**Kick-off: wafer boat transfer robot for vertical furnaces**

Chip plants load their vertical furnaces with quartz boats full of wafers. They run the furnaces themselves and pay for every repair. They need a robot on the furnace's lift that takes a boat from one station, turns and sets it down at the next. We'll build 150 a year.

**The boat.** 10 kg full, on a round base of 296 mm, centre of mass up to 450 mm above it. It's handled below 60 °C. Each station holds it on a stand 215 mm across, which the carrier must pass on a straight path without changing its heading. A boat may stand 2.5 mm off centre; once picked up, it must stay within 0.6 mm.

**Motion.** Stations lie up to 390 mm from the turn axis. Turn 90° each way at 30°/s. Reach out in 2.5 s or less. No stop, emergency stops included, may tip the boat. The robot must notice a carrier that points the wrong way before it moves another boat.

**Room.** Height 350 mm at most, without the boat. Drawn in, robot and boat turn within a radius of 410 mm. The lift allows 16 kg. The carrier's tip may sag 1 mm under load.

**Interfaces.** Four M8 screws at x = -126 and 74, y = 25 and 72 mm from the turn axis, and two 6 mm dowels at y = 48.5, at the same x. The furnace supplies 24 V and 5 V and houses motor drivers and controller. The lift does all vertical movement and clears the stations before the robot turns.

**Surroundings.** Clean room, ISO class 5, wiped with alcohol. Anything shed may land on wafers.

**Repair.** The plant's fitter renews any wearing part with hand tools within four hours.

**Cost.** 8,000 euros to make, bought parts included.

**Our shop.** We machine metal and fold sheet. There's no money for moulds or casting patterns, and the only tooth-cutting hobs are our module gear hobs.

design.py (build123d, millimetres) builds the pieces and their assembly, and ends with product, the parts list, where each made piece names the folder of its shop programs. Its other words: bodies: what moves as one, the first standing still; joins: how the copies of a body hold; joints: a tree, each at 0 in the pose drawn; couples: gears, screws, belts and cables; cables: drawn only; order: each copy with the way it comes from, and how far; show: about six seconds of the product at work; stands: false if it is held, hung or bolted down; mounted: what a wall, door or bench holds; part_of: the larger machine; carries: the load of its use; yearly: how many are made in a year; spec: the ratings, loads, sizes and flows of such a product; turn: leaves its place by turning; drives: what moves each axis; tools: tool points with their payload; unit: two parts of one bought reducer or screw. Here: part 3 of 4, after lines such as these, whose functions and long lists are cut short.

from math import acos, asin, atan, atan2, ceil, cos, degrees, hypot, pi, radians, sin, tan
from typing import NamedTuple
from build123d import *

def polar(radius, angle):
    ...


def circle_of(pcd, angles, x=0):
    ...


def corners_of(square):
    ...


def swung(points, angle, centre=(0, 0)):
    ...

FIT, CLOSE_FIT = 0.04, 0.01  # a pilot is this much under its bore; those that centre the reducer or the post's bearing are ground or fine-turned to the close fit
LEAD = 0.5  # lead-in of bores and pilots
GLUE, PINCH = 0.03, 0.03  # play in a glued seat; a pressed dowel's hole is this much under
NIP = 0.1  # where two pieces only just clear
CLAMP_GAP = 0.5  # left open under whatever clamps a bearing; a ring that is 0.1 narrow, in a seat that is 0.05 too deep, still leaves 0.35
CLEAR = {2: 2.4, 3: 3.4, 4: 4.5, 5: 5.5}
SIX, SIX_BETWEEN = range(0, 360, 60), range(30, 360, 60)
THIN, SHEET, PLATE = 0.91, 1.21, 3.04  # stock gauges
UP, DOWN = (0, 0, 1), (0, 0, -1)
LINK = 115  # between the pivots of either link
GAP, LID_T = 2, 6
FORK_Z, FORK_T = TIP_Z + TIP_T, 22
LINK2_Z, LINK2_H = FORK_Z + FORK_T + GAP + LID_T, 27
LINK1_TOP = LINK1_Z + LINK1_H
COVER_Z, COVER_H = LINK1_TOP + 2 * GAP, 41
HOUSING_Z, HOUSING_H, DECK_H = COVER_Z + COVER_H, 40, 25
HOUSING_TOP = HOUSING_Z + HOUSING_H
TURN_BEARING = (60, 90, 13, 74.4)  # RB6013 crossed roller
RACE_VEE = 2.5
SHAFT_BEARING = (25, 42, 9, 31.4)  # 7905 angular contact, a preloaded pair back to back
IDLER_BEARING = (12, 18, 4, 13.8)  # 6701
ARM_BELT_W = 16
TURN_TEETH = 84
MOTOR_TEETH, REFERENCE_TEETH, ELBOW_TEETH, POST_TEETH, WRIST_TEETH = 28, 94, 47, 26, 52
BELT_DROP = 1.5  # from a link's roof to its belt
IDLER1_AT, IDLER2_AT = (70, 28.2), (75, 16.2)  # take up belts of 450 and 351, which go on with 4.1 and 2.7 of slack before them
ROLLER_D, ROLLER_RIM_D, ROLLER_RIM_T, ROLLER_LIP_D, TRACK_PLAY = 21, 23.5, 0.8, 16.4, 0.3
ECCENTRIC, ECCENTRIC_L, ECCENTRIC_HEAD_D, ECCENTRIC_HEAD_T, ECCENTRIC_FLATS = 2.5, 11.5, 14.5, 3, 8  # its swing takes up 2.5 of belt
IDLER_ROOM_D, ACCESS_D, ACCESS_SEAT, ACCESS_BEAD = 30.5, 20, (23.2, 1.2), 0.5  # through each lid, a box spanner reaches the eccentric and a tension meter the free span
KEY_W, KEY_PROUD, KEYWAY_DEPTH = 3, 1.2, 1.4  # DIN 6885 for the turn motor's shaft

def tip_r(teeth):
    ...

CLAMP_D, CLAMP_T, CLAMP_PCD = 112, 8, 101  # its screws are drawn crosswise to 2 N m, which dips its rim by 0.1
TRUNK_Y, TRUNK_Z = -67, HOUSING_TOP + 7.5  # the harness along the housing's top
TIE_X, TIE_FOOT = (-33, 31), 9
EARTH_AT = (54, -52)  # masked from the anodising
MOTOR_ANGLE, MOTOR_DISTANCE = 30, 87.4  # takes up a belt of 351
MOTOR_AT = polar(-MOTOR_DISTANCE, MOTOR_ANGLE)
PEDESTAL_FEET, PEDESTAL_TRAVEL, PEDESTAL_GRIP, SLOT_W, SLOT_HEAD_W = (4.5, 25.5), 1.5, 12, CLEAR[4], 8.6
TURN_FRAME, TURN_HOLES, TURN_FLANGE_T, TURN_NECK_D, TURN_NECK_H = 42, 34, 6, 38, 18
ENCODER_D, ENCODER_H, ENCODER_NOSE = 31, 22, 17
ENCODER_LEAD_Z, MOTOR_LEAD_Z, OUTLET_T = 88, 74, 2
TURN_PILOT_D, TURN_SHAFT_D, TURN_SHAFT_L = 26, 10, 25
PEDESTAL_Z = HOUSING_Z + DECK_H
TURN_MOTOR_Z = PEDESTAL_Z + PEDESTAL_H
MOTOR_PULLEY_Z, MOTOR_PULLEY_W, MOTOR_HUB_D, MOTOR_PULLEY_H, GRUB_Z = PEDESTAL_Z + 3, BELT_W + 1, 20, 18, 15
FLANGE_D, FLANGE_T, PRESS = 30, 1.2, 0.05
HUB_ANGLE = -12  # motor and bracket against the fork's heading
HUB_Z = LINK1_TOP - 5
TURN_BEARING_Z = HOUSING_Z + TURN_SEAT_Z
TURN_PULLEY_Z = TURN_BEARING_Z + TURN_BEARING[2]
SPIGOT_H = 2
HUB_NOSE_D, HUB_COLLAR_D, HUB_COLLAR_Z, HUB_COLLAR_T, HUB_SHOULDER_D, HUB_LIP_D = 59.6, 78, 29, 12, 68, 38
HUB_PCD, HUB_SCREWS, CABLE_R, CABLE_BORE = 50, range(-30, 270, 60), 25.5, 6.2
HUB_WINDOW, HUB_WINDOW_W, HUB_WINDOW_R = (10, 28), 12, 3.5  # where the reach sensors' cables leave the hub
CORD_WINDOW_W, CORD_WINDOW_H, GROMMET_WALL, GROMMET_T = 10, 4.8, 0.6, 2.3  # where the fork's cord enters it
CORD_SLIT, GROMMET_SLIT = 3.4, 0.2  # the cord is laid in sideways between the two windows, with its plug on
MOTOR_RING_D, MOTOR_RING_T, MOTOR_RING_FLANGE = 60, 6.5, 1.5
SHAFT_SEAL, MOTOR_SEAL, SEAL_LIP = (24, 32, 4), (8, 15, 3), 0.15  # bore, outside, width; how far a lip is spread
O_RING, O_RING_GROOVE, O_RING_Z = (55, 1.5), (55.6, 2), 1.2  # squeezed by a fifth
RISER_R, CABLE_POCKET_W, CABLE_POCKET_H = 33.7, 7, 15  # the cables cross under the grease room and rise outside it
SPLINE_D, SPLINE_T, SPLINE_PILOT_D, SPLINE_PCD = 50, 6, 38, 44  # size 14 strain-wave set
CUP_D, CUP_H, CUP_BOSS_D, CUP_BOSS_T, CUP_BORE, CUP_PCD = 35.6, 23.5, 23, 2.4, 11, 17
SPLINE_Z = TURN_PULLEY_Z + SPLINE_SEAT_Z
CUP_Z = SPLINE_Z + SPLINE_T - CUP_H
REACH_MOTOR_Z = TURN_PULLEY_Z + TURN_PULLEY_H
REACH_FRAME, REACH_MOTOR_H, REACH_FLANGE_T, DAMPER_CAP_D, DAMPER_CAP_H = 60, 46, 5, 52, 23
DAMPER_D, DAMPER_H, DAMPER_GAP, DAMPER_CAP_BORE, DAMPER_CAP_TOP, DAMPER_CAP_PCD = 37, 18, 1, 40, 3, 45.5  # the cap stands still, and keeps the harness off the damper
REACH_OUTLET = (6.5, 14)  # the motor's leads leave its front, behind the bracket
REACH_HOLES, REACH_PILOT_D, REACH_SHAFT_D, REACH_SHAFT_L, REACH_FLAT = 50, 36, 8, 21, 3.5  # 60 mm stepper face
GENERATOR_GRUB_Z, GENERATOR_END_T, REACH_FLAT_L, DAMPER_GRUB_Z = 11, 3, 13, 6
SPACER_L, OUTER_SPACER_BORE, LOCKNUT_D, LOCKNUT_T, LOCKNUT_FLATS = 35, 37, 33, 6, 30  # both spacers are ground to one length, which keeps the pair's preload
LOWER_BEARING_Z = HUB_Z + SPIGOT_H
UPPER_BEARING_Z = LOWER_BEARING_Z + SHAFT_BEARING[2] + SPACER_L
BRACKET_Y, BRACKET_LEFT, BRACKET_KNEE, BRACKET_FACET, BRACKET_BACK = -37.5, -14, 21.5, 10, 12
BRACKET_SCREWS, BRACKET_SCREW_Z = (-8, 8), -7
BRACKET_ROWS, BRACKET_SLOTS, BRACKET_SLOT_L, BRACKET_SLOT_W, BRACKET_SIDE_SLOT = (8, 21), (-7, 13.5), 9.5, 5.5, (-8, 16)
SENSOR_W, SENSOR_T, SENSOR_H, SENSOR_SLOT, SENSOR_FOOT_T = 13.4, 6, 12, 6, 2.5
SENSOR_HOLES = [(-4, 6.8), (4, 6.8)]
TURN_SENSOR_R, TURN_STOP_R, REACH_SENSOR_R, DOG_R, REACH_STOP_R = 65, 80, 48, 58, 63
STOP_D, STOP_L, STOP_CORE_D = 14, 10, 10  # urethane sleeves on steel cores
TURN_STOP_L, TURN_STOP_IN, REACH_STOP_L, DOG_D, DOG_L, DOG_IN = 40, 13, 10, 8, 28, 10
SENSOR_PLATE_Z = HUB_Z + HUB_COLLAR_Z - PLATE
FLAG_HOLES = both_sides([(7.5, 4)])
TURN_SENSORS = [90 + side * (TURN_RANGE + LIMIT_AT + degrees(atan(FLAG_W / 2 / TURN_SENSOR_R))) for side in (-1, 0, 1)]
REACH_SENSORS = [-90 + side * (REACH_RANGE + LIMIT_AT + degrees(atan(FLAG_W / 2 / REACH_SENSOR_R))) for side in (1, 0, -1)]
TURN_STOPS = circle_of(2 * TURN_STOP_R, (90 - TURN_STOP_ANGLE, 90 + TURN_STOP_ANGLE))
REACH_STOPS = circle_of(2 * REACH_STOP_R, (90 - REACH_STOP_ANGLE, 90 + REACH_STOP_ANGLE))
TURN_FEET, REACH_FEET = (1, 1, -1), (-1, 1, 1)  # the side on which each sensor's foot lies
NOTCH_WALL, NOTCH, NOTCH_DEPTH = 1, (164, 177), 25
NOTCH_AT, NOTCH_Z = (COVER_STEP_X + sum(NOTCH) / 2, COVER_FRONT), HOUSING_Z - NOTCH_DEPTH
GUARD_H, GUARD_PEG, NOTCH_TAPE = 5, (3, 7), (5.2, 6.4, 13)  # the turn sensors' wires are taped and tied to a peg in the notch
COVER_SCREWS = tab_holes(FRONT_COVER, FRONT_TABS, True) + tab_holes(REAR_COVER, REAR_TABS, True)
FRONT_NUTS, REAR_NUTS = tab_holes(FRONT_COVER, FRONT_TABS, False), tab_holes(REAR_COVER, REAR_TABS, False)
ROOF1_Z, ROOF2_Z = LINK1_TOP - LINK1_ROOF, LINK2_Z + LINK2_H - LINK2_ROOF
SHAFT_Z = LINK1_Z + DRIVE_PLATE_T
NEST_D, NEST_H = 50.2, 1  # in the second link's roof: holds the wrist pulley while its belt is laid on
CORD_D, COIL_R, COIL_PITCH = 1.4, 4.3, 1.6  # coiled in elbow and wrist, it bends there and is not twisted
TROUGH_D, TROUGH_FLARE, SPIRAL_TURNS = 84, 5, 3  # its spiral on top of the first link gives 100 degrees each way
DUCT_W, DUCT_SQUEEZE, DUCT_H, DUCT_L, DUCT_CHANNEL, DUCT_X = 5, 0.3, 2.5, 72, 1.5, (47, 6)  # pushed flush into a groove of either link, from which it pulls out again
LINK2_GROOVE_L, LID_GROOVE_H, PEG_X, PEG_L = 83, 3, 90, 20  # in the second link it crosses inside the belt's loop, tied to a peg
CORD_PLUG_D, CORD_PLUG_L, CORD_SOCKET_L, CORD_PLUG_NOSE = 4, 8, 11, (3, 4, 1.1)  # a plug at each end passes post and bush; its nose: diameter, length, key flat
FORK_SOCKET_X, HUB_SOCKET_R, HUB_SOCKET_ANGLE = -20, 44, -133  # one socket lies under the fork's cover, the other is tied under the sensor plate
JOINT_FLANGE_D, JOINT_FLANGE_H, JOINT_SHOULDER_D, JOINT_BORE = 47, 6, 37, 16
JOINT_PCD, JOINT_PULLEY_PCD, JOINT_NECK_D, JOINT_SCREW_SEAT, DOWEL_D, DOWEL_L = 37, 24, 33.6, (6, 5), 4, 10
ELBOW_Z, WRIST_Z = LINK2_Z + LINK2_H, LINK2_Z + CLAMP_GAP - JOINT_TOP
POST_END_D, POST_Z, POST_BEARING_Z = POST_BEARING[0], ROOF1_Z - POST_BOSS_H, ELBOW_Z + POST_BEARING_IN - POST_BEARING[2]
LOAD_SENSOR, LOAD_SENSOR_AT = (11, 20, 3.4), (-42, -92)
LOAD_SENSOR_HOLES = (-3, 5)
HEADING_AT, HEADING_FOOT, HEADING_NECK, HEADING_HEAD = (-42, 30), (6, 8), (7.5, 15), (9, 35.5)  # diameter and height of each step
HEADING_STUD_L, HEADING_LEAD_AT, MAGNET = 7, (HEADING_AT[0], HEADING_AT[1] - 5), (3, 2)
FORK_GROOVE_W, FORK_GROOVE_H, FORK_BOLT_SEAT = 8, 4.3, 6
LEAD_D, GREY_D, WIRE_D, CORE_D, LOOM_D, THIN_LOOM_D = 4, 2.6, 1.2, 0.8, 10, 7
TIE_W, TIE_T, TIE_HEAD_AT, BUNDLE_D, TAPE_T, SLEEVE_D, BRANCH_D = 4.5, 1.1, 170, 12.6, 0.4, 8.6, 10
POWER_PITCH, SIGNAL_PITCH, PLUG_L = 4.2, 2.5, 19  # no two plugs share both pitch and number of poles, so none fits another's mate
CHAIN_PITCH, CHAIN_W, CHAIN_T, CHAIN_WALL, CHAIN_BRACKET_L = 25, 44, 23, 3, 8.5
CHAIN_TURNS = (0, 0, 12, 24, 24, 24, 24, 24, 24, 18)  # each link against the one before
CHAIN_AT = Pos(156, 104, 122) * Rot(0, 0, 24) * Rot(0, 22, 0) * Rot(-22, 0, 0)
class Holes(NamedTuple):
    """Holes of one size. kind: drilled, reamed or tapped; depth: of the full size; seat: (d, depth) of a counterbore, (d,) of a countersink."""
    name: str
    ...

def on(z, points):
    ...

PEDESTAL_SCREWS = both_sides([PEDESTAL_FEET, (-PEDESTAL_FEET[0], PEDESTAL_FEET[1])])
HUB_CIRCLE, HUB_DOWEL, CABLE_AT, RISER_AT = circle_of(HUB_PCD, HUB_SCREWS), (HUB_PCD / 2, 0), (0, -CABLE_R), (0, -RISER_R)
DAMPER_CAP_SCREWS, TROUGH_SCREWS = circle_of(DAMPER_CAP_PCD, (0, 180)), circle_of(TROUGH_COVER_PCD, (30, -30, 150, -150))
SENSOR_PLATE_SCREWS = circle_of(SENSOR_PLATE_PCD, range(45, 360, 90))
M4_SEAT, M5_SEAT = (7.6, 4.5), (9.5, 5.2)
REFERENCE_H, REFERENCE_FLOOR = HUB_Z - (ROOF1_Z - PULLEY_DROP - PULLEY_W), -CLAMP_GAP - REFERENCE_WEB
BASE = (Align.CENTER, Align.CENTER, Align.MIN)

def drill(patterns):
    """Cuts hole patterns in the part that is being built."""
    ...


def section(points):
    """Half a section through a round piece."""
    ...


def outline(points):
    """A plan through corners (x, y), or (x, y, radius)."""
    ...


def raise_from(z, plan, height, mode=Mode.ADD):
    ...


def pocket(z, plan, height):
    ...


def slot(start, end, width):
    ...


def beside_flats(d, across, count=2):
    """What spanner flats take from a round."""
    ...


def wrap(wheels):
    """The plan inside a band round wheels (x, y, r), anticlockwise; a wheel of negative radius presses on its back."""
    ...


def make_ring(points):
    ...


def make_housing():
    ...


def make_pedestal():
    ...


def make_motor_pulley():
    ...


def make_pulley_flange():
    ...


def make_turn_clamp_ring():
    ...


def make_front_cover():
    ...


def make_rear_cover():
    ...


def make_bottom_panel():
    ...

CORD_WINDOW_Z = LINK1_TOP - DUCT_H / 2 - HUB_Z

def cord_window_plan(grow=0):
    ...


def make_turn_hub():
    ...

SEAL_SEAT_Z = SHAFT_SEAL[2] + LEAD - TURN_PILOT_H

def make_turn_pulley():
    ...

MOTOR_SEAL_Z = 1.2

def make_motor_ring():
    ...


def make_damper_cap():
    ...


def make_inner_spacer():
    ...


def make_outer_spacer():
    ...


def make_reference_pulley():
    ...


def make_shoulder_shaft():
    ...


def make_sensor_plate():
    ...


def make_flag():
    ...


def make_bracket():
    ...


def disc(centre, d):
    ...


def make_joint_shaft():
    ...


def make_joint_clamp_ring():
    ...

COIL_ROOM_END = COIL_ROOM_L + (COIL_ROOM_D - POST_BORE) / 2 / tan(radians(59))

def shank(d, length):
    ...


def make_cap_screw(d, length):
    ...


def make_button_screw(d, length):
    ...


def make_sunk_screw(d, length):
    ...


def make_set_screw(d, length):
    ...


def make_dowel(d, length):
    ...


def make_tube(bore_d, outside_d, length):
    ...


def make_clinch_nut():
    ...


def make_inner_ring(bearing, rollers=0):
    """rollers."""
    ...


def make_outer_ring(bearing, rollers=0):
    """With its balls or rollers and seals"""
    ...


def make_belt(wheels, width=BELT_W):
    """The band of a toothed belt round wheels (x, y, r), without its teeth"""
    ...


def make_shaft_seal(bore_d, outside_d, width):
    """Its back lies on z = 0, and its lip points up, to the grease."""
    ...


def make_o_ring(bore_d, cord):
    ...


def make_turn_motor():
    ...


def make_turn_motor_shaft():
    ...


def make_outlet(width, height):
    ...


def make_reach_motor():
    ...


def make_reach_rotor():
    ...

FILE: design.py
def make_damper():
    bore_r = REACH_SHAFT_D / 2 + 0.01
    with BuildPart() as damper:
        revolve(section([(bore_r, 0), (DAMPER_D / 2, 0, LEAD), (DAMPER_D / 2, DAMPER_H), (0, DAMPER_H), (0, 12), (bore_r, 12)]), Axis.Z)
        fillet(damper.faces().sort_by(Axis.Z)[-1].edges(), 1.5)
        drill([Holes("set screw", "tapped", 3, [(0, DAMPER_D / 2, DAMPER_GRUB_Z)], (0, -1, 0), DAMPER_D / 2, True)])
    return damper.part


def make_circular_spline():
    bore_r, pilot_r = CUP_D / 2 + 0.2, (SPLINE_PILOT_D - CLOSE_FIT) / 2
    with BuildPart() as spline:
        revolve(section([(bore_r, -SPIGOT_H), (pilot_r, -SPIGOT_H, 0.3), (pilot_r, 0), (SPLINE_D / 2, 0, 0.3), (SPLINE_D / 2, SPLINE_T, 0.3), (bore_r, SPLINE_T)]), Axis.Z)
        drill([Holes("screws", "drilled", CLEAR[3], on(0, circle_of(SPLINE_PCD, SIX)), UP, SPLINE_T, True)])
    return spline.part


CUP_WALL = 0.6


def make_flexspline():
    r, boss_r = CUP_D / 2, CUP_BOSS_D / 2 + LEAD
    with BuildPart() as cup:
        revolve(section([(CUP_BORE / 2, 0, 0.3), (boss_r, 0), (boss_r, CUP_WALL), (r, CUP_WALL, CUP_WALL), (r, CUP_H), (r - CUP_WALL, CUP_H), (r - CUP_WALL, 2 * CUP_WALL, 0.3),
                         (boss_r, 2 * CUP_WALL), (boss_r, CUP_BOSS_T), (CUP_BORE / 2, CUP_BOSS_T)]), Axis.Z)
        drill([Holes("screws", "drilled", CLEAR[4], on(0, circle_of(CUP_PCD, SIX)), UP, CUP_BOSS_T, True)])
    return cup.part


GENERATOR_SEAT_Z = REACH_MOTOR_Z - REACH_SHAFT_L - SPLINE_Z


def make_wave_generator():
    """Its hub bottoms on the motor's shaft, and an Oldham coupling lets its cam centre itself in the cup; hub, coupling and cam are drawn as one"""
    bore_r, r, top, end = (REACH_SHAFT_D + CLOSE_FIT) / 2, CUP_D / 2 - CUP_WALL - NIP, GENERATOR_GRUB_Z + 4, GENERATOR_SEAT_Z - GENERATOR_END_T
    with BuildPart() as generator:
        revolve(section([(CLEAR[3] / 2, end), (REACH_SHAFT_D, end, 0.3), (REACH_SHAFT_D, 0), (r, 0, 0.3), (r, SPLINE_T, 0.3), (REACH_SHAFT_D, SPLINE_T), (REACH_SHAFT_D, top, 0.3),
                         (bore_r, top, 0.3), (bore_r, GENERATOR_SEAT_Z), (CLEAR[3] / 2, GENERATOR_SEAT_Z)]), Axis.Z)
        drill([Holes("set screw", "tapped", 3, [(REACH_SHAFT_D, 0, GENERATOR_GRUB_Z)], (-1, 0, 0), REACH_SHAFT_D, True)])
    return generator.part


def make_photo_sensor():
    with BuildPart() as sensor:
        Box(SENSOR_W, SENSOR_T, SENSOR_H, align=BASE)
        with Locations((0, 0, SENSOR_H / 3)):
            Box(SENSOR_SLOT, SENSOR_T, SENSOR_H, align=BASE, mode=Mode.SUBTRACT)
        Box(SENSOR_W, 10, SENSOR_FOOT_T, align=(Align.CENTER, Align.MIN, Align.MIN))
        drill([Holes("screws", "drilled", 3.2, on(0, SENSOR_HOLES), UP, SENSOR_FOOT_T, True)])
    return sensor.part


def make_load_sensor():
    with BuildPart() as sensor:
        Box(*LOAD_SENSOR, align=BASE)
        chamfer(sensor.edges().filter_by(Axis.Z), LEAD)
        drill([Holes("screws", "drilled", CLEAR[2], [(0, y, 0) for y in LOAD_SENSOR_HOLES], UP, LOAD_SENSOR[2], True)])
    return sensor.part


def make_heading_sensor():
    """A sleeved rod on an M4 stud, which senses through its end."""
    (foot_d, foot_h), (neck_d, neck_h), (head_d, head_h) = HEADING_FOOT, HEADING_NECK, HEADING_HEAD
    with BuildPart() as sensor:
        revolve(section([*shank(4, HEADING_STUD_L), (2, 0), (foot_d / 2, 0), (foot_d / 2, foot_h), (neck_d / 2, foot_h), (neck_d / 2, neck_h), (head_d / 2, neck_h + 2),
                         (head_d / 2, head_h, 1), (0, head_h)]), Axis.Z)
        pocket(1, beside_flats(foot_d, foot_d - 1), foot_h - 1)
    return sensor.part


def plug_nose_plan(play=0):
    d, _, flat = CORD_PLUG_NOSE
    with BuildSketch(mode=Mode.PRIVATE) as plan:
        Circle((d - play) / 2)
        split(bisect_by=Plane.YZ.offset(flat - play / 2), keep=Keep.BOTTOM)
    return plan.sketch


def make_cord_plug():
    with BuildPart() as plug:
        revolve(section([(0, 0), (CORD_PLUG_D / 2, 0), (CORD_PLUG_D / 2, CORD_PLUG_L, 0.8), (0, CORD_PLUG_L)]), Axis.Z)
        raise_from(-CORD_PLUG_NOSE[1], plug_nose_plan(CLOSE_FIT), CORD_PLUG_NOSE[1])
    return plug.part


def make_cord_socket():
    with BuildPart() as socket:
        revolve(section([(0, -CORD_SOCKET_L), (CORD_PLUG_D / 2, -CORD_SOCKET_L, 0.3), (CORD_PLUG_D / 2, 0), (0, 0)]), Axis.Z)
        pocket(-CORD_PLUG_NOSE[1] - NIP, plug_nose_plan(), CORD_PLUG_NOSE[1] + NIP)
    return socket.part


def make_access_plug():
    """A flush rubber cup, whose bead springs out behind the lid."""
    r, rim_r, seat_z = (ACCESS_D - FIT) / 2, ACCESS_SEAT[0] / 2 - NIP, ACCESS_SEAT[1] - LID_T
    return make_ring([(0, -LID_T), (rim_r, -LID_T, 0.3), (rim_r, seat_z), (r, seat_z), (r, 0), (r + ACCESS_BEAD, 0), (r - LEAD, 1.5), (r - 1.5, 1.5), (r - 1.5, seat_z), (0, seat_z)])


# ================================================================ bought: harness parts
def make_cord_grommet():
    face = Plane.XZ.offset(HUB_NOSE_D / 2 - GROMMET_T)
    with BuildPart() as grommet:
        extrude(face * cord_window_plan(PRESS / 2), GROMMET_T)
        for plan in (cord_window_plan(-GROMMET_WALL), slot((0, CORD_WINDOW_Z), (0, HUB_WINDOW[0]), GROMMET_SLIT)):
            extrude(face * plan, GROMMET_T, mode=Mode.SUBTRACT)
    return grommet.part


def make_cord_duct():
    """A strip along X, with its back on z = 0 and its channel toward the groove's floor."""
    with BuildPart() as duct:
        Box(DUCT_L, DUCT_W + DUCT_SQUEEZE, DUCT_H, align=(Align.MIN, Align.CENTER, Align.MIN))
        with Locations((0, 0, DUCT_H)):
            Box(DUCT_L, DUCT_CHANNEL, DUCT_CHANNEL, align=(Align.MIN, Align.CENTER, Align.MAX), mode=Mode.SUBTRACT)
    return duct.part


def make_cord_tie():
    def band(grow):
        return wrap([(0, 0, DOWEL_D / 2 + grow), (-(DOWEL_D + CORD_D) / 2, 0, CORD_D / 2 + grow)])

    with BuildPart() as tie:
        raise_from(0, band(0.8), 2.6)
        with Locations((0, -DOWEL_D / 2 - 1.5, 1.3)):
            Box(3, 3, 2.6)
        pocket(0, band(0), 2.6)
    return tie.part


def make_socket_tie():
    """Round the cord's socket and through two holes of the sensor plate."""
    def band(grow):
        x, low, high = CORD_PLUG_D / 2 + 0.4 + grow, -CORD_PLUG_D / 2 - grow, CORD_PLUG_D / 2 + PLATE + grow
        return outline([(-x, low, -low), (x, low, -low), (x, high, 0.3 + grow), (-x, high, 0.3 + grow)])

    with BuildPart() as tie:
        raise_from(-1.3, band(0.8), 2.6)
        with Locations((0, CORD_PLUG_D / 2 + PLATE + 1.5, 0)):
            Box(3, 3, 2.6)
        pocket(-1.3, band(0), 2.6)
    return tie.part


def make_edge_guard():
    """Clips on the floor of the cover's notch."""
    with BuildPart() as guard:
        profile = outline([(-1, -1), (0, -1), (0, 0), (SHEET, 0), (SHEET, -1), (SHEET + 1, -1), (SHEET + 1, GUARD_H, 1), (-1, GUARD_H, 1)])
        extrude(Plane.YZ * profile, (NOTCH[1] - NOTCH[0]) / 2 - NIP, both=True)
        extrude(Plane.XZ * disc((0, GUARD_H - GUARD_PEG[0] / 2 - NIP), GUARD_PEG[0]), GUARD_PEG[1])
    return guard.part


def make_notch_tie():
    tape_r, peg_r = NOTCH_TAPE[1] / 2, GUARD_PEG[0] / 2

    def band(grow):
        return wrap([(0, 0, tape_r + grow), (0, -tape_r - peg_r - 2 * NIP, peg_r + grow)])

    with BuildPart() as tie:
        raise_from(0, band(TIE_T), TIE_W)
        with Locations((0, tape_r + 2, TIE_W / 2)):
            Box(5.5, 4.5, TIE_W)
        pocket(0, band(0), TIE_W)
    return tie.part


def make_plug(poles, pitch):
    """A mated pair of two-row crimp housings with their latch; the arm's leads enter at z = 0."""
    width, thickness = poles // 2 * pitch + 1.2, 2 * pitch + 1.2
    with BuildPart() as plug:
        Box(width, thickness, PLUG_L, align=(Align.CENTER, Align.CENTER, Align.MAX))
        with Locations((0, 0, -PLUG_L + 3)):
            Box(width + 1.6, thickness + 1.6, 6)
        with Locations((0, -thickness / 2, -PLUG_L / 2)):
            Box(3.4, 4.4, 11)
        with Locations((0, 0, 0), (0, 0, -PLUG_L)), GridLocations(pitch, pitch, poles // 2, 2):
            Box(0.76 * pitch, 0.76 * pitch, 4, mode=Mode.SUBTRACT)
    return plug.part


def make_label(cable_d, length, height):
    """A flag label round a cable along Z."""
    with BuildPart() as label:
        Cylinder(cable_d / 2 + 0.6, 6)
        Box(length, 0.4, height, align=(Align.MIN, Align.CENTER, Align.CENTER))
        Cylinder(cable_d / 2 + 0.3, height, mode=Mode.SUBTRACT)
    return label.part


def make_tie(bundle_d, foot=0):
    """A cable tie round a bundle along X; foot: the side on which its mounting tab lies."""
    r = bundle_d / 2
    with BuildPart() as tie:
        with BuildSketch(Plane.YZ):
            Circle(r + TIE_T)
            with Locations(polar(r + 2, TIE_HEAD_AT)):
                Rectangle(4.5, 5.5, rotation=TIE_HEAD_AT)
        extrude(amount=TIE_W / 2, both=True)
        if foot:
            floor = HOUSING_TOP - TRUNK_Z
            raise_from(floor, outline([(-TIE_W / 2, -3 * foot), (TIE_FOOT + 4, -3 * foot, 2), (TIE_FOOT + 4, (TIE_FOOT + 3.5) * foot, 2), (-TIE_W / 2, (TIE_FOOT + 3.5) * foot, 2)]), 1)
            drill([Holes("screw", "drilled", CLEAR[3], [(TIE_FOOT, TIE_FOOT * foot, floor)], UP, 1, True)])
        Cylinder(r, 2 * TIE_W, rotation=(0, 90, 0), mode=Mode.SUBTRACT)
    return tie.part


GEARHEAD_TIE_Z, GEARHEAD_LEADS = TURN_FLANGE_T + 6, ((2, -24), (6.5, -24))


def make_gearhead_tie():
    def band(grow):
        return wrap([(0, 0, TURN_NECK_D / 2 + grow), *((x, y, LEAD_D / 2 + 1 + grow) for x, y in GEARHEAD_LEADS)])

    with BuildPart() as tie:
        raise_from(0, band(TIE_T), TIE_W)
        with Locations(Pos(14, -22, TIE_W / 2) * Rot(0, 0, 55)):
            Box(7, 5, 6.5)
        pocket(-1, band(0), TIE_W + 2)
    return tie.part


def make_bracket_tie():
    """Holds the cables' sleeve to the back of the bracket, through two slots."""
    (left, right), front = BRACKET_SLOTS, BRACKET_Y - SHEET
    reach = (BRACKET_SLOT_L - BRACKET_SLOT_W) / 2 + 1
    left, right, back = left + reach, right - reach, -REACH_FRAME / 2 + LEAD
    with BuildPart() as tie:
        raise_from(-1.3, outline([(left - 0.8, front - 0.8, 1), (right + 0.8, front - 0.8, 1), (right + 0.8, back, 1), (left - 0.8, back, 1)]), 2.6)
        pocket(-1.3, outline([(left, front), (right, front), (right, back - 0.8), (left, back - 0.8)]), 2.6)
    return tie.part


def junction_plan(grow):
    return slot((0, -2), (0, 2), 15 + 2 * grow)


def make_junction_wrap():
    """Tape where the hub's cables come down into the trunk."""
    with BuildPart() as tape:
        raise_from(-7, junction_plan(0.6), 18)
        pocket(-7, junction_plan(0), 18)
        Cylinder(BUNDLE_D / 2, 20, rotation=(0, 90, 0), mode=Mode.SUBTRACT)
    return tape.part


def make_junction_tie():
    with BuildPart() as tie:
        raise_from(0, junction_plan(0.6 + TIE_T), TIE_W)
        with Locations((-8, -7, TIE_W / 2)):
            Box(5, 5, 5.5)
        pocket(-1, junction_plan(0.6), TIE_W + 2)
    return tie.part


def make_earth_lug():
    with BuildPart() as lug:
        raise_from(0, slot((0, 0), (8, 0), 8), 0.8)
        with Locations((9, 0, 2)):
            Box(6, 4, 4)
        drill([Holes("screw", "drilled", CLEAR[4], [(0, 0, 0)], UP, 0.8, True)])
    return lug.part


def chain_links():
    place, places = Location(), []
    for angle in CHAIN_TURNS:
        places.append(place := place * Rot(0, 0, angle))
        place = place * Pos(CHAIN_PITCH, 0, 0)
    return places + [place]


def make_cable_chain():
    """A closed energy chain along X, bent about Z, with a mounting bracket at each end."""
    *links, end = chain_links()
    with BuildPart() as chain:
        for k, place in enumerate(links):
            inset = 0.8 * (k % 2)
            with Locations(place * Pos(CHAIN_PITCH / 2, 0, 0)):
                Box(CHAIN_PITCH - 1, CHAIN_T, CHAIN_W - 1)
            for z in (inset - CHAIN_W / 2 - LEAD, CHAIN_W / 2 + LEAD - inset - CHAIN_WALL):
                raise_from(z, place * slot((0, 0), (CHAIN_PITCH, 0), CHAIN_T - 1 - inset), CHAIN_WALL)
        brackets = (links[0], end * Rot(0, 0, 180))
        with Locations(brackets):
            Box(2 * CHAIN_BRACKET_L, CHAIN_T, CHAIN_W - 1)
        with Locations(*brackets, *(place * Pos(CHAIN_PITCH / 2, 0, 0) for place in links)):
            Box(CHAIN_PITCH + 4, CHAIN_T - 2 * CHAIN_WALL, CHAIN_W - 2 * CHAIN_WALL - 2, mode=Mode.SUBTRACT)
        for place in brackets:
            for plan in (slot((-2.5, -9), (-2.5, -5), 4.5), disc((7, -10), 4.5)):
                extrude(place * (Plane.XZ * plan), CHAIN_T, both=True, mode=Mode.SUBTRACT)
    return chain.part


# ================================================================ where things stand
def at(z, points=((0, 0),), flip=False, frame=Location()):
    """A place at height z on each point; flip turns the piece over."""
    return [frame * Pos(x, y, z) * Rot(180 * flip, 0, 0) for x, y in points]


def spot(place, x=0, y=0, z=0):
    return tuple((place * Pos(x, y, z)).position)


def between(start, end, share):
    """A place on the run from start to end, with X along it."""
    run = Vector(end) - Vector(start)
    return Plane(Vector(start) + run * share, x_dir=run, z_dir=run.cross(Vector(0, 1, 0))).location


def sensor_places(radius, angles, feet, z):
    return [Pos(*polar(radius, a), z) * Rot(0, 0, a + 180 * (side > 0)) * Rot(180, 0, 0) for a, side in zip(angles, feet)]


def sensor_screws(places):
    return [place * Pos(x, y, SENSOR_FOOT_T) for place in places for x, y in SENSOR_HOLES]


ON_HUB, AT_ELBOW = Rot(0, 0, HUB_ANGLE), Pos(LINK, 0, 0)
AT_MOTOR = Pos(*MOTOR_AT) * Rot(0, 0, MOTOR_ANGLE)
TURN_MOTOR, REACH_MOTOR = AT_MOTOR * Pos(0, 0, TURN_MOTOR_Z), ON_HUB * Pos(0, 0, REACH_MOTOR_Z)
TURN_SENSOR_PLACES = sensor_places(TURN_SENSOR_R, TURN_SENSORS, TURN_FEET, HOUSING_Z)
REACH_SENSOR_PLACES = sensor_places(REACH_SENSOR_R, REACH_SENSORS, REACH_FEET, SENSOR_PLATE_Z)
CLAMP_Z = HOUSING_Z - CLAMP_GAP - CLAMP_T
IDLERS = [Pos(*IDLER1_AT, ROOF1_Z), Pos(*IDLER2_AT, ROOF2_Z)]
JOINTS = [AT_ELBOW * Pos(0, 0, ELBOW_Z), Pos(0, 0, WRIST_Z)]
FLAGS = [Pos(0, TURN_SENSOR_R, SENSOR_PLATE_Z + PLATE) * Rot(0, 0, 90), Pos(0, -REACH_SENSOR_R, LINK1_TOP) * Rot(0, 0, -90)]
BELT1_Z, BELT2_Z = (roof - BELT_DROP - ARM_BELT_W for roof in (ROOF1_Z, ROOF2_Z))
MOTOR_RING_Z = REACH_MOTOR_Z - MOTOR_RING_T
WASHER_T, WASHER = 0.8, (4.3, 9)  # ISO 7089 M4
THIN_WASHER_T, SMALL_WASHER = 0.5, (4.3, 8)  # ISO 7092 M4
FORK_SOCKET = Pos(FORK_SOCKET_X, 0, FORK_Z + FORK_GROOVE_H - CORD_PLUG_D / 2) * Rot(0, 90, 0)
HUB_SOCKET = Rot(0, 0, HUB_SOCKET_ANGLE) * Pos(HUB_SOCKET_R, 0, SENSOR_PLATE_Z - CORD_PLUG_D / 2) * Rot(90, 0, 0)
TURN_STOP_Z, REACH_STOP_Z = HOUSING_Z + TURN_STOP_IN - TURN_STOP_L, SENSOR_PLATE_Z - REACH_STOP_L
NOTCH_BUNDLE = Pos(*NOTCH_AT, NOTCH_Z + GUARD_H + NIP + NOTCH_TAPE[1] / 2)

SENSOR_PLUG, REACH_PLUG = Pos(108, -72, 182) * Rot(0, -3, 0), Pos(135, -76, 152) * Rot(0, 12, 0)
ENCODER_PLUG, TURN_PLUG = Pos(148, -68, 172) * Rot(0, -4, 0), Pos(162, -56, 146) * Rot(0, 62, 0)
LIFT_PLUG, CARRIAGE_PLUG = Pos(130, -30, 132) * Rot(0, 60, 0), Pos(74, 115, 283) * Rot(0, 6, 90)
POWER_SIDE, SIGNAL_SIDE = -6, 7  # of the chain's far end
HOST_PLUG, HOST_SIGNAL_PLUG = (CHAIN_AT * chain_links()[-1] * Pos(22, y, 0) * Rot(0, -90, 0) for y in (POWER_SIDE, SIGNAL_SIDE))
JUNCTION = (-3, TRUNK_Y, TRUNK_Z)
ARCH_DOWN = ((-21, -106, 287), (-16, -100, 243))  # 165 hangs free between riser and junction, where either end of the turn needs 125; the tie on it only binds it
TRUNK_END = ((72, TRUNK_Y, 208.5), (87, TRUNK_Y, 208.5), (111, TRUNK_Y, 191.5))
SLEEVE_AT, SLEEVE_Z, SLEEVE_L = (1, -34.5), 245, 21
ENCODER_TAIL, MOTOR_TAIL = ((113, -65, 190), (138, -63, 187)), ((116, -69, 187), (159, -74, 181))  # the jackets end here, and the cores fan out to their plugs
MOTOR_CORES, NOTCH_BRANCH = ((168, -72, 179), (169, -57, 157)), (14, 2, 17)
LIFT_RUN = ((138, -14, 137), (102, -14, 155))
BRANCH = ((63, 100, 185), (64, 100, 221), (75, 100, 297))


# ================================================================ cables
def cable(d, finish, *runs, widest=40):
    """A cable through runs (body, corner, corner, ...). Each corner is rounded as widely as its legs allow, or to its fourth number."""
    corners = [(run[0], Vector(p[:3]), p[3] if len(p) > 3 else widest) for run in runs for p in run[1:]]
    legs = [b[1] - a[1] for a, b in zip(corners, corners[1:])]
    bends = [0, *(tan(radians(a.get_angle(b)) / 2) + 1e-6 for a, b in zip(legs, legs[1:])), 0]
    through = [(corners[0][0], corners[0][1], legs[0])]
    for k, (body, corner, most) in enumerate(corners[1:-1], 1):
        reach = bends[k] * min(most, legs[k - 1].length / (bends[k - 1] + bends[k]), legs[k].length / (bends[k] + bends[k + 1]))
        for leg, way in ((legs[k - 1], -1), (legs[k], 1)):
            if ((point := corner + leg.normalized() * reach * way) - through[-1][1]).length > 1.5:
                through.append((body, point, leg))
    if (corners[-1][1] - through[-1][1]).length < 1.5:
        through.pop()
    through.append((corners[-1][0], corners[-1][1], legs[-1]))
    return {"d": d, "finish": finish, "through": [[body, [round(v, 2) for v in p], [round(v, 3) for v in way.normalized()]] for body, p, way in through]}


def in_trunk(dy, dz, *middle):
    """One cable's way from the second tie to the end of the trunk's sleeve."""
    first, knee, last = TRUNK_END
    return [(TIE_X[1] + 11, TRUNK_Y + dy, TRUNK_Z + dz, 12), *((x, TRUNK_Y + dy, z) for x, z in middle), (first[0] + 4, first[1] + dy, first[2] + dz),
            (knee[0] + dz / 3, knee[1] + dy, knee[2] + dz), spot(between(knee, last, 1), 0, dy, dz)]


def into(plug, x=0, y=0, lead=10, out=False):
    """The last two corners of a cable that enters a plug, or the first two of one that leaves its mate."""
    return [spot(plug, x, y, -PLUG_L), spot(plug, x, y, -PLUG_L - lead)] if out else [spot(plug, x, y, lead), spot(plug, x, y, 0)]


def turn_lead(z, face, bow, lead, dy, tail):
    u, v = GEARHEAD_LEADS[lead]
    return cable(LEAD_D, "black rubber", ("frame", spot(TURN_MOTOR, 0, -face, z), *bow, spot(TURN_MOTOR, u, v, 23), spot(TURN_MOTOR, u, v, 6), (-49, TRUNK_Y + dy - 1, 213), (-41, TRUNK_Y + dy, TRUNK_Z - 1.2),
                                          *in_trunk(dy, -1.2)[:-1], *tail))


def encoder_core(k):
    (x, y, z), across, row = ENCODER_TAIL[1], (k // 2 - 1.5) * SIGNAL_PITCH, (k % 2 - 0.5) * SIGNAL_PITCH
    return cable(CORE_D, "#202848 plastic", ("frame", (x, y + row / 3, z + across / 3), spot(ENCODER_PLUG, across / 2 - 2, row + 3, 13 + across / 3),
                                             spot(ENCODER_PLUG, across + SIGNAL_PITCH / 2, row)))


def motor_core(k, colour):
    (x, y, z), (du, dv) = MOTOR_TAIL[1], polar(1.1, 72 * k)
    (x0, y0, z0), (x1, y1, z1) = MOTOR_CORES
    pole = (1 - k % 3) * POWER_PITCH, POWER_PITCH / 2 * (-1 if k < 3 else 1)
    return cable(WIRE_D, colour + " plastic", ("frame", (x, y + dv, z + du), (x0 + du, y0 + dv, z0 + du), (x1 + du, y1 + dv, z1), spot(TURN_PLUG, *pole)), widest=6)


IN_HUB = ((1.35, 0.8), (0, -1.55), (-1.35, 0.8), (0, 2.3))  # three grey cables and the lead of the cord's socket
GREY_IN_SLEEVE = ((0.9, -1.4), (-1.9, -1.4), (-1.9, 1.4), (0.9, 1.4))
GREY_IN_TRUNK = ((0, 4.5), (-2.8, 2.6), (2.8, 2.6), (0, 1.9))
GREY_ARCHES = (((54, 239), (70, 216)), ((53, 224), (64, 222)), ((53, 219), (64, 218)), ((56, 209),))


def in_sleeve(du, dv, z):
    return spot(ON_HUB, SLEEVE_AT[0] + du, SLEEVE_AT[1] + dv, z)

def up_hub(k):
    """From the hub's bore, under the reducer's room and up outside it, to the riser sleeve."""
    du, dv = IN_HUB[k]
    return [(*spot(ON_HUB, du, dv - CABLE_R, TURN_PULLEY_Z + 3.5), 9), (*spot(ON_HUB, du, dv - RISER_R, TURN_PULLEY_Z + CABLE_POCKET_H - 3.5), 9),
            spot(ON_HUB, du, dv - RISER_R, SLEEVE_Z - 18), in_sleeve(*GREY_IN_SLEEVE[k], SLEEVE_Z - 4)]


def arch(dx, dy, dz):
    """One cable's way down the front of the loop that lets the hub turn."""
    return [(x + dx, y + dy, z + dz, radius) for (x, y, z), radius in zip(ARCH_DOWN, (22, 12))]


def grey_cable(k, *start):
    """From the hub, over the loop and along the trunk to the sensor plug."""
    (dy, dz), across = GREY_IN_TRUNK[k], 2.7 * (1.5 - k)
    down = [(JUNCTION[0] + across - 2, TRUNK_Y + dy, TRUNK_Z + 18), (JUNCTION[0] + across - 2, TRUNK_Y + dy, TRUNK_Z + dz, 8.5)]
    pole = (1 + 3 * (k in (0, 2))) * SIGNAL_PITCH, SIGNAL_PITCH / 2 * (1 if k > 1 else -1)
    return cable(GREY_D, "#b8b8b0 plastic", ("hub", *start, (*in_sleeve(*GREY_IN_SLEEVE[k], ARCH_DOWN[0][2]), 13)),
                 ("frame", *arch(across, -1.4, 0), *down, *in_trunk(dy, dz, *GREY_ARCHES[k])[:-1], *into(SENSOR_PLUG, *pole, 9 + dz)))


def reach_sensor_cable(k, z, *angles):
    du, dv = IN_HUB[k]
    return grey_cable(k, *((*polar(r, a), z) for r, a in angles), (*spot(ON_HUB, du, dv - CABLE_R, z), 8), *up_hub(k))


def coil(x, bottom, top):
    """Corners of the cord's coil round an upright axis, which it leaves and joins again in two steep steps."""
    first, second = 7, 3.5
    quarters = round((top - bottom - 2 * (first + second)) / COIL_PITCH * 4)
    heights = [bottom + first, *(bottom + first + second + k * COIL_PITCH / 4 for k in range(quarters + 1)), top - first]
    return [(x, 0, bottom), *((*swung([(COIL_R, COIL_R)], 90 * k, (x, 0))[0], z) for k, z in enumerate(heights)), (x, 0, top)]


def fork_cord():
    """From plug to plug: a coil in the wrist, a coil in the elbow post and a spiral round the hub's nose."""
    lay, fork_end, way_y, out_z = DUCT_CHANNEL / 2, spot(FORK_SOCKET, z=CORD_PLUG_L), IN_HUB[3][1] - CABLE_R, HUB_Z + HUB_WINDOW[0] + 3
    roof_z, lid_z, top_z = ROOF2_Z + NEST_H + DUCT_H - lay, LINK2_Z - LID_GROOVE_H + lay, LINK1_TOP - DUCT_H + lay
    peg_x, outer, inner, corners = PEG_X - (DOWEL_D + CORD_D) / 2, TROUGH_D / 2 - 1.5, HUB_NOSE_D / 2 + 1.5, 8 * SPIRAL_TURNS + 2
    spiral = [(*polar((outer - (outer - inner) * k / corners) / cos(pi / 8), -22.5 - 45 * k), top_z) for k in range(corners)]
    spiral[0] = (*polar(outer + 1, -22.5), top_z)
    windows = [(*spot(ON_HUB, 0, y, z), COIL_R) for y, z in ((-inner - 1.4, HUB_Z + CORD_WINDOW_Z), (way_y, HUB_Z + CORD_WINDOW_Z), (way_y, out_z), (-inner - 4, out_z))]
    return cable(
        CORD_D, "black plastic",
        ("fork", fork_end, (0, 0, fork_end[2], COIL_R), *coil(0, WRIST_Z - 4, ROOF2_Z - 3.5)),
        ("second link", (0, 0, roof_z, COIL_R), (LINK2_GROOVE_L - 1, 0, roof_z, 5), (peg_x, 0, ROOF2_Z - 9, 8), (peg_x, 0, lid_z, COIL_R), (LINK, 0, lid_z, COIL_R)),
        ("first link", *coil(LINK, POST_Z - COIL_ROOM_END - 1, POST_Z - LEAD), (LINK, 0, top_z, COIL_R), (outer, 0, top_z, 7), *spiral[:corners // 2]),
        ("hub", *spiral[corners // 2:], *windows, spot(HUB_SOCKET, -5, -11, CORD_PLUG_L + 6), spot(HUB_SOCKET, z=CORD_PLUG_L + 6), spot(HUB_SOCKET, z=CORD_PLUG_L)))


def socket_lead():
    """From the cord's socket up the hub to its splice under the riser sleeve; it never flexes."""
    back, in_z = -CORD_SOCKET_L - 6, HUB_Z + HUB_WINDOW[0] + 5.5
    return cable(CORD_D, "black plastic", ("hub", spot(HUB_SOCKET, z=-CORD_SOCKET_L), spot(HUB_SOCKET, z=back), spot(ON_HUB, -3, -41, in_z),
                                           (*spot(ON_HUB, 0, IN_HUB[3][1] - CABLE_R, in_z), COIL_R), *up_hub(3), in_sleeve(*GREY_IN_SLEEVE[3], SLEEVE_Z + SLEEVE_L / 2)))


def fork_lead(finish, side, *start):
    """From a sensor on the fork along the groove to the cord's socket."""
    end = spot(FORK_SOCKET, 0, side * CORD_D / 2, -CORD_SOCKET_L)
    return cable(CORD_D, finish, ("fork", *start, (LOAD_SENSOR_AT[0], *end[1:], COIL_R), end))


def reach_motor_wire(k, colour):
    """From the motor's outlet through the bracket's tie and the riser sleeve, and on with the grey cables."""
    (dy, dz), (du, dv), across = polar(5.2, 190 + 19 * k), polar(3.6, 21 * (k - 2)), 1.3 * (k - 2)
    x, z = REACH_OUTLET[0] + across, REACH_OUTLET[1]
    rise = [spot(REACH_MOTOR, x, -REACH_FRAME / 2, z), spot(REACH_MOTOR, x, SLEEVE_AT[1], z), spot(REACH_MOTOR, x, SLEEVE_AT[1], BRACKET_ROWS[1] + 1),
            in_sleeve(du, dv, SLEEVE_Z - 1), (*in_sleeve(du, dv, ARCH_DOWN[0][2] - 3), 10)]
    pole = (k % 3 - 0.5) * POWER_PITCH, POWER_PITCH / 2 * (-1 if k < 3 else 1)
    return cable(WIRE_D, colour + " plastic", ("hub", *rise),
                 ("frame", *arch(across - 2.5, 1.4, -3), (JUNCTION[0] - 5, TRUNK_Y + 3 + across, TRUNK_Z + 18), (JUNCTION[0] - 5, TRUNK_Y + dy, TRUNK_Z + dz, 5),
                  *in_trunk(dy, dz, (60, 206 + across / 2)), (124 + across, -76, 177), *into(REACH_PLUG, *pole, 7)))


def notch_branch(step):
    """The first turn sensor's wires leave the notch aslant, in a sleeve of their own."""
    start = Vector(spot(NOTCH_BUNDLE, step, -13, -1.3))
    return tuple(start), tuple(start + NOTCH_BRANCH)


def turn_sensor_wire(sensor, k, colour):
    n, step, z = 3 * sensor + k, 1.3 * (k - 1), HOUSING_Z - 4.5
    x, back, (notch_x, notch_y, notch_z) = 87.5 + step, 85.3 + step, spot(NOTCH_BUNDLE, step, 0, 1.3 * (sensor - 1))
    start = polar(TURN_SENSOR_R + SENSOR_W / 2, TURN_SENSORS[sensor])
    inside = ([(start[0], start[1] + step, z), (x - 3.5, start[1] + step, z), (x - 3.5, -36, z - 3), (notch_x, -58, notch_z)],
              [(step, start[1], z), (step, back, z), (x, back, z), (x, -36, z), (notch_x, -58, notch_z)],
              [(start[0], start[1] + step, z), (-x, start[1] + step, z), (-x, -62 + step, z), (notch_x, -62 + step, notch_z, 5)])[sensor]
    way_out = [(notch_x, notch_y - 13 + 1.3 * sensor, notch_z, 5), (80 + 0.7 * n, -90 + sensor, 171), (82 + 0.7 * n, -88 + sensor, 192 - 0.5 * n), (94 + n, -84, 193 - 0.4 * n)]
    if sensor == 0:
        way_out[:2] = [*((*p, 5) for p in notch_branch(step)), (81 + step, -91, 176)]
    return cable(WIRE_D, colour + " plastic", ("frame", *inside, *way_out, *into(SENSOR_PLUG, (n // 2 - 5) * SIGNAL_PITCH, SIGNAL_PITCH * (n % 2 - 0.5), 11 - 0.4 * n)), widest=12)


def host_cable(d, finish, side, y, z, *start):
    """From a plug through the cable chain to the host's plug on that side."""
    links = [CHAIN_AT * place for place in chain_links()]
    return cable(d, finish, ("frame", *start, (*spot(links[0], -36, y, z), 3 * LOOM_D), *(spot(place, 0, y, z) for place in links[2:]), spot(links[-1], 22, side, z)), widest=70)


LOOM_MOUTH = ((5, 4, -PLUG_L - 13), (9, 14, -PLUG_L - 24))  # from the sensor plug


def loom_wire(k, colour):
    return cable(WIRE_D, colour + " plastic", ("frame", *into(SENSOR_PLUG, (k - 3) * SIGNAL_PITCH, -SIGNAL_PITCH / 2, 5, True),
                                               *(spot(SENSOR_PLUG, x + 1.2 * (k - 2.5), y, z) for x, y, z in LOOM_MOUTH)))


def branch_wire(k, colour):
    """From the carriage plug; the wires fan out above their tape."""
    dx, dy = polar(1.6, 45 + 90 * k)
    *taped, top = BRANCH
    corners = [(top[0] + 3 * dx + dy, top[1], top[2]), *((x + dx, y + dy, z) for x, y, z in (spot(between(*BRANCH[1:], 0.78)), *taped[::-1]))]
    return host_cable(2, colour + " plastic", SIGNAL_SIDE, dy, 11 + dx, *into(CARRIAGE_PLUG, dy, dx, 14)[::-1], *corners, (96, 102 + dy, 155 + dx))


def all_cables():
    x, sensor_back = LOAD_SENSOR_AT[0], LOAD_SENSOR_AT[1] + LOAD_SENSOR[1] / 2
    sensor_z, inside_r = SENSOR_PLATE_Z - 3.5, REACH_SENSOR_R - SENSOR_W / 2
    return [
        turn_lead(ENCODER_LEAD_Z, ENCODER_NOSE, [(-50, -80, 297), (-38, -72, 255)], 1, 2.1, ENCODER_TAIL),
        turn_lead(MOTOR_LEAD_Z, TURN_FRAME / 2, [(-54, -81, 283), (-43, -75, 257)], 0, -2.1, MOTOR_TAIL),
        *(encoder_core(k) for k in range(8)),
        *(motor_core(k, colour) for k, colour in enumerate(("black", "red", "orange", "#28307c", "black"))),
        reach_sensor_cable(0, sensor_z - 1, (inside_r, REACH_SENSORS[0]), (37, -30), (37.5, -62), (36.5, -86)),
        reach_sensor_cable(1, sensor_z, (46, -93.7), (46, -104)),
        reach_sensor_cable(2, sensor_z - 3, (inside_r, REACH_SENSORS[2]), (37.5, -148), (36.5, -119)),
        grey_cable(3, in_sleeve(*GREY_IN_SLEEVE[3], SLEEVE_Z + SLEEVE_L / 2)),
        socket_lead(),
        fork_cord(),
        fork_lead("#b8b8b0 plastic", -1, (x, sensor_back, FORK_Z + 1.8), (x, sensor_back + 8, FORK_Z + 1.8)),
        fork_lead("red plastic", 1, (HEADING_AT[0], HEADING_AT[1] - 3.2, FORK_Z + FORK_T + HEADING_FOOT[1]), (*HEADING_LEAD_AT, FORK_Z + FORK_T + 2, 8), (*HEADING_LEAD_AT, FORK_Z + 1, COIL_R)),
        *(reach_motor_wire(k, colour) for k, colour in enumerate(("red", "white", "orange", "red", "black"))),
        *(turn_sensor_wire(sensor, k, colour) for sensor in range(3) for k, colour in enumerate(("#4a2c20", "#28307c", "black"))),
        cable(1.6, "green plastic", ("frame", (EARTH_AT[0] + 12, EARTH_AT[1], HOUSING_TOP + 2), (EARTH_AT[0] + 18, EARTH_AT[1], HOUSING_TOP + 2), *in_trunk(4.6, -2.6)[1:],
                                     (162, -54, 178), *into(TURN_PLUG, -POWER_PITCH, POWER_PITCH / 2, 8))),
        *(loom_wire(k, colour) for k, colour in enumerate(("red", "white", "orange", "black", "white", "red"))),
        host_cable(LOOM_D, "black rubber", SIGNAL_SIDE, 0, -11, spot(SENSOR_PLUG, *LOOM_MOUTH[0]), spot(SENSOR_PLUG, 22, 26, -PLUG_L - 33), (146, -10, 128)),
        host_cable(THIN_LOOM_D, "black rubber", SIGNAL_SIDE, 2.5, 3.5, spot(SENSOR_PLUG, 10, 1, -PLUG_L - 1), spot(SENSOR_PLUG, 12, 10, -PLUG_L - 16), (139, -10, 147)),
        host_cable(LEAD_D, "black rubber", POWER_SIDE, -4, -3, *into(REACH_PLUG, lead=13, out=True), (146, -20, 120)),
        host_cable(LEAD_D, "black rubber", SIGNAL_SIDE, 1, -3, *into(ENCODER_PLUG, lead=15, out=True)),
        host_cable(LEAD_D, "black rubber", POWER_SIDE, -4, 2, *into(TURN_PLUG, lead=14, out=True)),
        host_cable(GREY_D, "#8c2418 rubber", POWER_SIDE, -4, 6, *into(LIFT_PLUG)[::-1], *((*p, 8) for p in LIFT_RUN), (104, 40, 151)),
        *(branch_wire(k, colour) for k, colour in enumerate(("#c85aa0", "green", "black", "black")))]


CABLES = all_cables()


if __name__ == "__main__":
    SIDEWAYS = Rot(0, 90, 0)
    cap, button, sunk = make_cap_screw, make_button_screw, make_sunk_screw
    photo_sensor, flag, joint_shaft, joint_ring = make_photo_sensor(), make_flag(), make_joint_shaft(), make_joint_clamp_ring()
    tie, trunk_tape = make_tie(BUNDLE_D), make_tube(BUNDLE_D - 2 * TAPE_T, BUNDLE_D, 24)
    joint_bearings = [joint * Pos(0, 0, JOINT_FLANGE_H) for joint in JOINTS]
    idler_bearings = [idler * Pos(0, 0, k * IDLER_BEARING[2] - ECCENTRIC_L) for idler in IDLERS for k in (0, 1)]
    turn_screws = corners_of(TURN_HOLES)
    ROLLER_R = ROLLER_D / 2

    def copies(piece, places):
        return [place * piece for place in places]

    assembly = Compound(children=[
        Pos(0, 0, HOUSING_Z) * make_housing(),  # Housing-1
        Pos(0, 0, COVER_Z) * make_front_cover(),  # Front cover-1
        Pos(0, 0, COVER_Z) * make_rear_cover(),  # Rear cover-1
        Pos(0, 0, COVER_Z - THIN) * make_bottom_panel(),  # Bottom panel-1
        *copies(make_clinch_nut(), at(COVER_Z + SHEET, FRONT_NUTS + REAR_NUTS)),  # Clinch nut
        *copies(button(3, 8), at(HOUSING_Z - SHEET, COVER_SCREWS, True)),  # Cover screw
        *copies(button(3, 5), at(COVER_Z - THIN, FRONT_NUTS + REAR_NUTS, True)),  # Panel screw
        AT_MOTOR * Pos(0, 0, PEDESTAL_Z) * make_pedestal(),  # Pedestal-1
        *copies(make_tube(*SMALL_WASHER, THIN_WASHER_T), at(PEDESTAL_Z + PEDESTAL_GRIP, PEDESTAL_SCREWS, frame=AT_MOTOR)),  # Pedestal washer
        *copies(cap(4, 20), at(PEDESTAL_Z + PEDESTAL_GRIP + THIN_WASHER_T, PEDESTAL_SCREWS, frame=AT_MOTOR)),  # Pedestal screw
        TURN_MOTOR * make_turn_motor(),  # Turn motor-1
        TURN_MOTOR * make_turn_motor_shaft(),  # Turn motor shaft-1
        TURN_MOTOR * Pos(0, -ENCODER_NOSE, ENCODER_LEAD_Z) * make_outlet(9, 15),  # Encoder grommet-1
        TURN_MOTOR * Pos(0, -TURN_FRAME / 2, MOTOR_LEAD_Z) * make_outlet(7, 9),  # Motor grommet-1
        *copies(make_tube(*WASHER, WASHER_T), at(TURN_FLANGE_T, turn_screws, frame=TURN_MOTOR)),  # Motor washer
        *copies(cap(4, 14), at(TURN_FLANGE_T + WASHER_T, turn_screws, frame=TURN_MOTOR)),  # Turn motor screw
        AT_MOTOR * Pos(0, 0, MOTOR_PULLEY_Z) * make_motor_pulley(),  # Motor pulley-1
        *copies(make_pulley_flange(), [AT_MOTOR * Pos(0, 0, MOTOR_PULLEY_Z + z) for z in (-FLANGE_T, MOTOR_PULLEY_W)]),  # Pulley flange
        AT_MOTOR * Pos(TURN_SHAFT_D / 2 + KEY_PROUD + 4, 0, MOTOR_PULLEY_Z + GRUB_Z) * SIDEWAYS * make_set_screw(4, 4),  # Pulley set screw-1
        Pos(0, 0, MOTOR_PULLEY_Z + LEAD) * make_belt([(0, 0, tip_r(TURN_TEETH)), (*MOTOR_AT, tip_r(MOTOR_TEETH))]),  # Turn belt-1
        Pos(0, 0, TURN_BEARING_Z) * make_outer_ring(TURN_BEARING, RACE_VEE),  # Turn bearing outer-1
        Pos(0, 0, TURN_BEARING_Z) * make_inner_ring(TURN_BEARING, RACE_VEE),  # Turn bearing inner-1
        Pos(0, 0, CLAMP_Z) * make_turn_clamp_ring(),  # Turn clamp ring-1
        *copies(cap(5, 20), at(CLAMP_Z, circle_of(CLAMP_PCD, SIX_BETWEEN), True)),  # Turn clamp screw
        *copies(photo_sensor, TURN_SENSOR_PLACES),  # Turn sensor
        *copies(cap(3, 8), sensor_screws(TURN_SENSOR_PLACES)),  # Turn sensor screw
        *copies(make_dowel(STOP_CORE_D, TURN_STOP_L), at(TURN_STOP_Z, TURN_STOPS)),  # Turn stop
        *copies(make_tube(STOP_CORE_D + GLUE, STOP_D, STOP_L), at(TURN_STOP_Z, TURN_STOPS) + at(REACH_STOP_Z, REACH_STOPS)),  # Stop sleeve

        ON_HUB * Pos(0, 0, HUB_Z) * make_turn_hub(),  # Turn hub-1
        ON_HUB * Pos(0, 0, TURN_PULLEY_Z) * make_turn_pulley(),  # Turn pulley-1
        *copies(cap(4, 25), at(SPLINE_Z - M4_SEAT[1], HUB_CIRCLE, frame=ON_HUB)),  # Turn pulley screw
        ON_HUB * Pos(0, 0, SPLINE_Z) * make_circular_spline(),  # Circular spline-1
        *copies(cap(3, 12), at(SPLINE_Z + SPLINE_T, circle_of(SPLINE_PCD, SIX), frame=ON_HUB)),  # Spline screw
        Pos(0, 0, CUP_Z) * make_flexspline(),  # Flexspline-1
        *copies(cap(4, 10), at(CUP_Z + CUP_BOSS_T, circle_of(CUP_PCD, SIX))),  # Flexspline screw
        ON_HUB * Pos(0, 0, SPLINE_Z) * make_wave_generator(),  # Wave generator-1
        ON_HUB * Pos(REACH_FLAT + 4, 0, SPLINE_Z + GENERATOR_GRUB_Z) * SIDEWAYS * make_set_screw(3, 4),  # Generator set screw-1
        Pos(0, 0, SPLINE_Z + GENERATOR_SEAT_Z - GENERATOR_END_T) * Rot(180, 0, 0) * cap(3, 8),  # Generator screw-1
        Pos(0, 0, TURN_PULLEY_Z + SEAL_SEAT_Z - SHAFT_SEAL[2]) * make_shaft_seal(*SHAFT_SEAL),  # Shoulder seal-1
        Pos(0, 0, MOTOR_RING_Z) * make_motor_ring(),  # Motor ring-1
        Pos(0, 0, MOTOR_RING_Z + MOTOR_SEAL_Z + MOTOR_SEAL[2]) * Rot(180, 0, 0) * make_shaft_seal(*MOTOR_SEAL),  # Motor seal-1
        Pos(0, 0, MOTOR_RING_Z + O_RING_Z + O_RING_GROOVE[1] / 2) * make_o_ring(*O_RING),  # Motor O-ring-1
        REACH_MOTOR * make_reach_motor(),  # Reach motor-1
        REACH_MOTOR * make_reach_rotor(),  # Reach rotor-1
        REACH_MOTOR * Pos(0, 0, REACH_MOTOR_H + DAMPER_GAP) * make_damper(),  # Damper-1
        REACH_MOTOR * Pos(0, REACH_SHAFT_D / 2 + 4, REACH_MOTOR_H + DAMPER_GAP + DAMPER_GRUB_Z) * Rot(-90, 0, 0) * make_set_screw(3, 4),  # Damper set screw-1
        REACH_MOTOR * Pos(0, 0, REACH_MOTOR_H) * make_damper_cap(),  # Damper cap-1
        *copies(button(3, 30), at(REACH_MOTOR_H + DAMPER_CAP_H, DAMPER_CAP_SCREWS, frame=REACH_MOTOR)),  # Damper cap screw
        *copies(cap(4, 12), at(REACH_FLANGE_T, corners_of(REACH_HOLES), frame=REACH_MOTOR)),  # Reach motor screw
        REACH_MOTOR * make_bracket(),  # Slotted bracket-1
        *copies(button(3, 6), [REACH_MOTOR * Pos(x, BRACKET_Y - SHEET, BRACKET_SCREW_Z) * Rot(90, 0, 0) for x in BRACKET_SCREWS]),  # Bracket screw
        Pos(0, 0, SENSOR_PLATE_Z) * make_sensor_plate(),  # Sensor plate-1
        *copies(button(4, 8), at(SENSOR_PLATE_Z, SENSOR_PLATE_SCREWS, True)),  # Sensor plate screw
        *copies(photo_sensor, REACH_SENSOR_PLACES),  # Reach sensor
        *copies(cap(3, 6), sensor_screws(REACH_SENSOR_PLACES)),  # Reach sensor screw
        *copies(make_tube(5, STOP_CORE_D, REACH_STOP_L), at(REACH_STOP_Z, REACH_STOPS)),  # Reach stop
        *copies(button(5, 10), at(SENSOR_PLATE_Z + PLATE, REACH_STOPS)),  # Reach stop screw
        *copies(flag, FLAGS),  # Flag
        *copies(button(3, 5), [place for frame in FLAGS for place in at(THIN, FLAG_HOLES, frame=frame)]),  # Flag screw
        ON_HUB * Pos(0, 0, HUB_Z) * make_reference_pulley(),  # Reference pulley-1
        *copies(cap(4, 14), at(HUB_Z + REFERENCE_FLOOR, HUB_CIRCLE, True, ON_HUB)),  # Reference screw
        ON_HUB * Pos(*HUB_DOWEL, HUB_Z - DOWEL_L / 2) * make_dowel(DOWEL_D, DOWEL_L),  # Reference dowel-1
        ON_HUB * Pos(0, 0, HUB_Z) * make_cord_grommet(),  # Cord grommet-1
        *copies(make_cord_socket(), [HUB_SOCKET, FORK_SOCKET]),  # Cord socket
        *copies(make_cord_plug(), [HUB_SOCKET, FORK_SOCKET]),  # Cord plug
        HUB_SOCKET * Pos(0, 0, -CORD_SOCKET_L / 2) * make_socket_tie(),  # Socket tie-1

        Pos(0, 0, SHAFT_Z) * make_shoulder_shaft(),  # Shoulder shaft-1
        *copies(make_inner_ring(SHAFT_BEARING), at(LOWER_BEARING_Z) + at(UPPER_BEARING_Z)),  # Shoulder bearing inner
        *copies(make_outer_ring(SHAFT_BEARING), at(LOWER_BEARING_Z) + at(UPPER_BEARING_Z)),  # Shoulder bearing outer
        Pos(0, 0, UPPER_BEARING_Z - SPACER_L) * make_inner_spacer(),  # Inner spacer-1
        Pos(0, 0, UPPER_BEARING_Z - SPACER_L) * make_outer_spacer(),  # Outer spacer-1
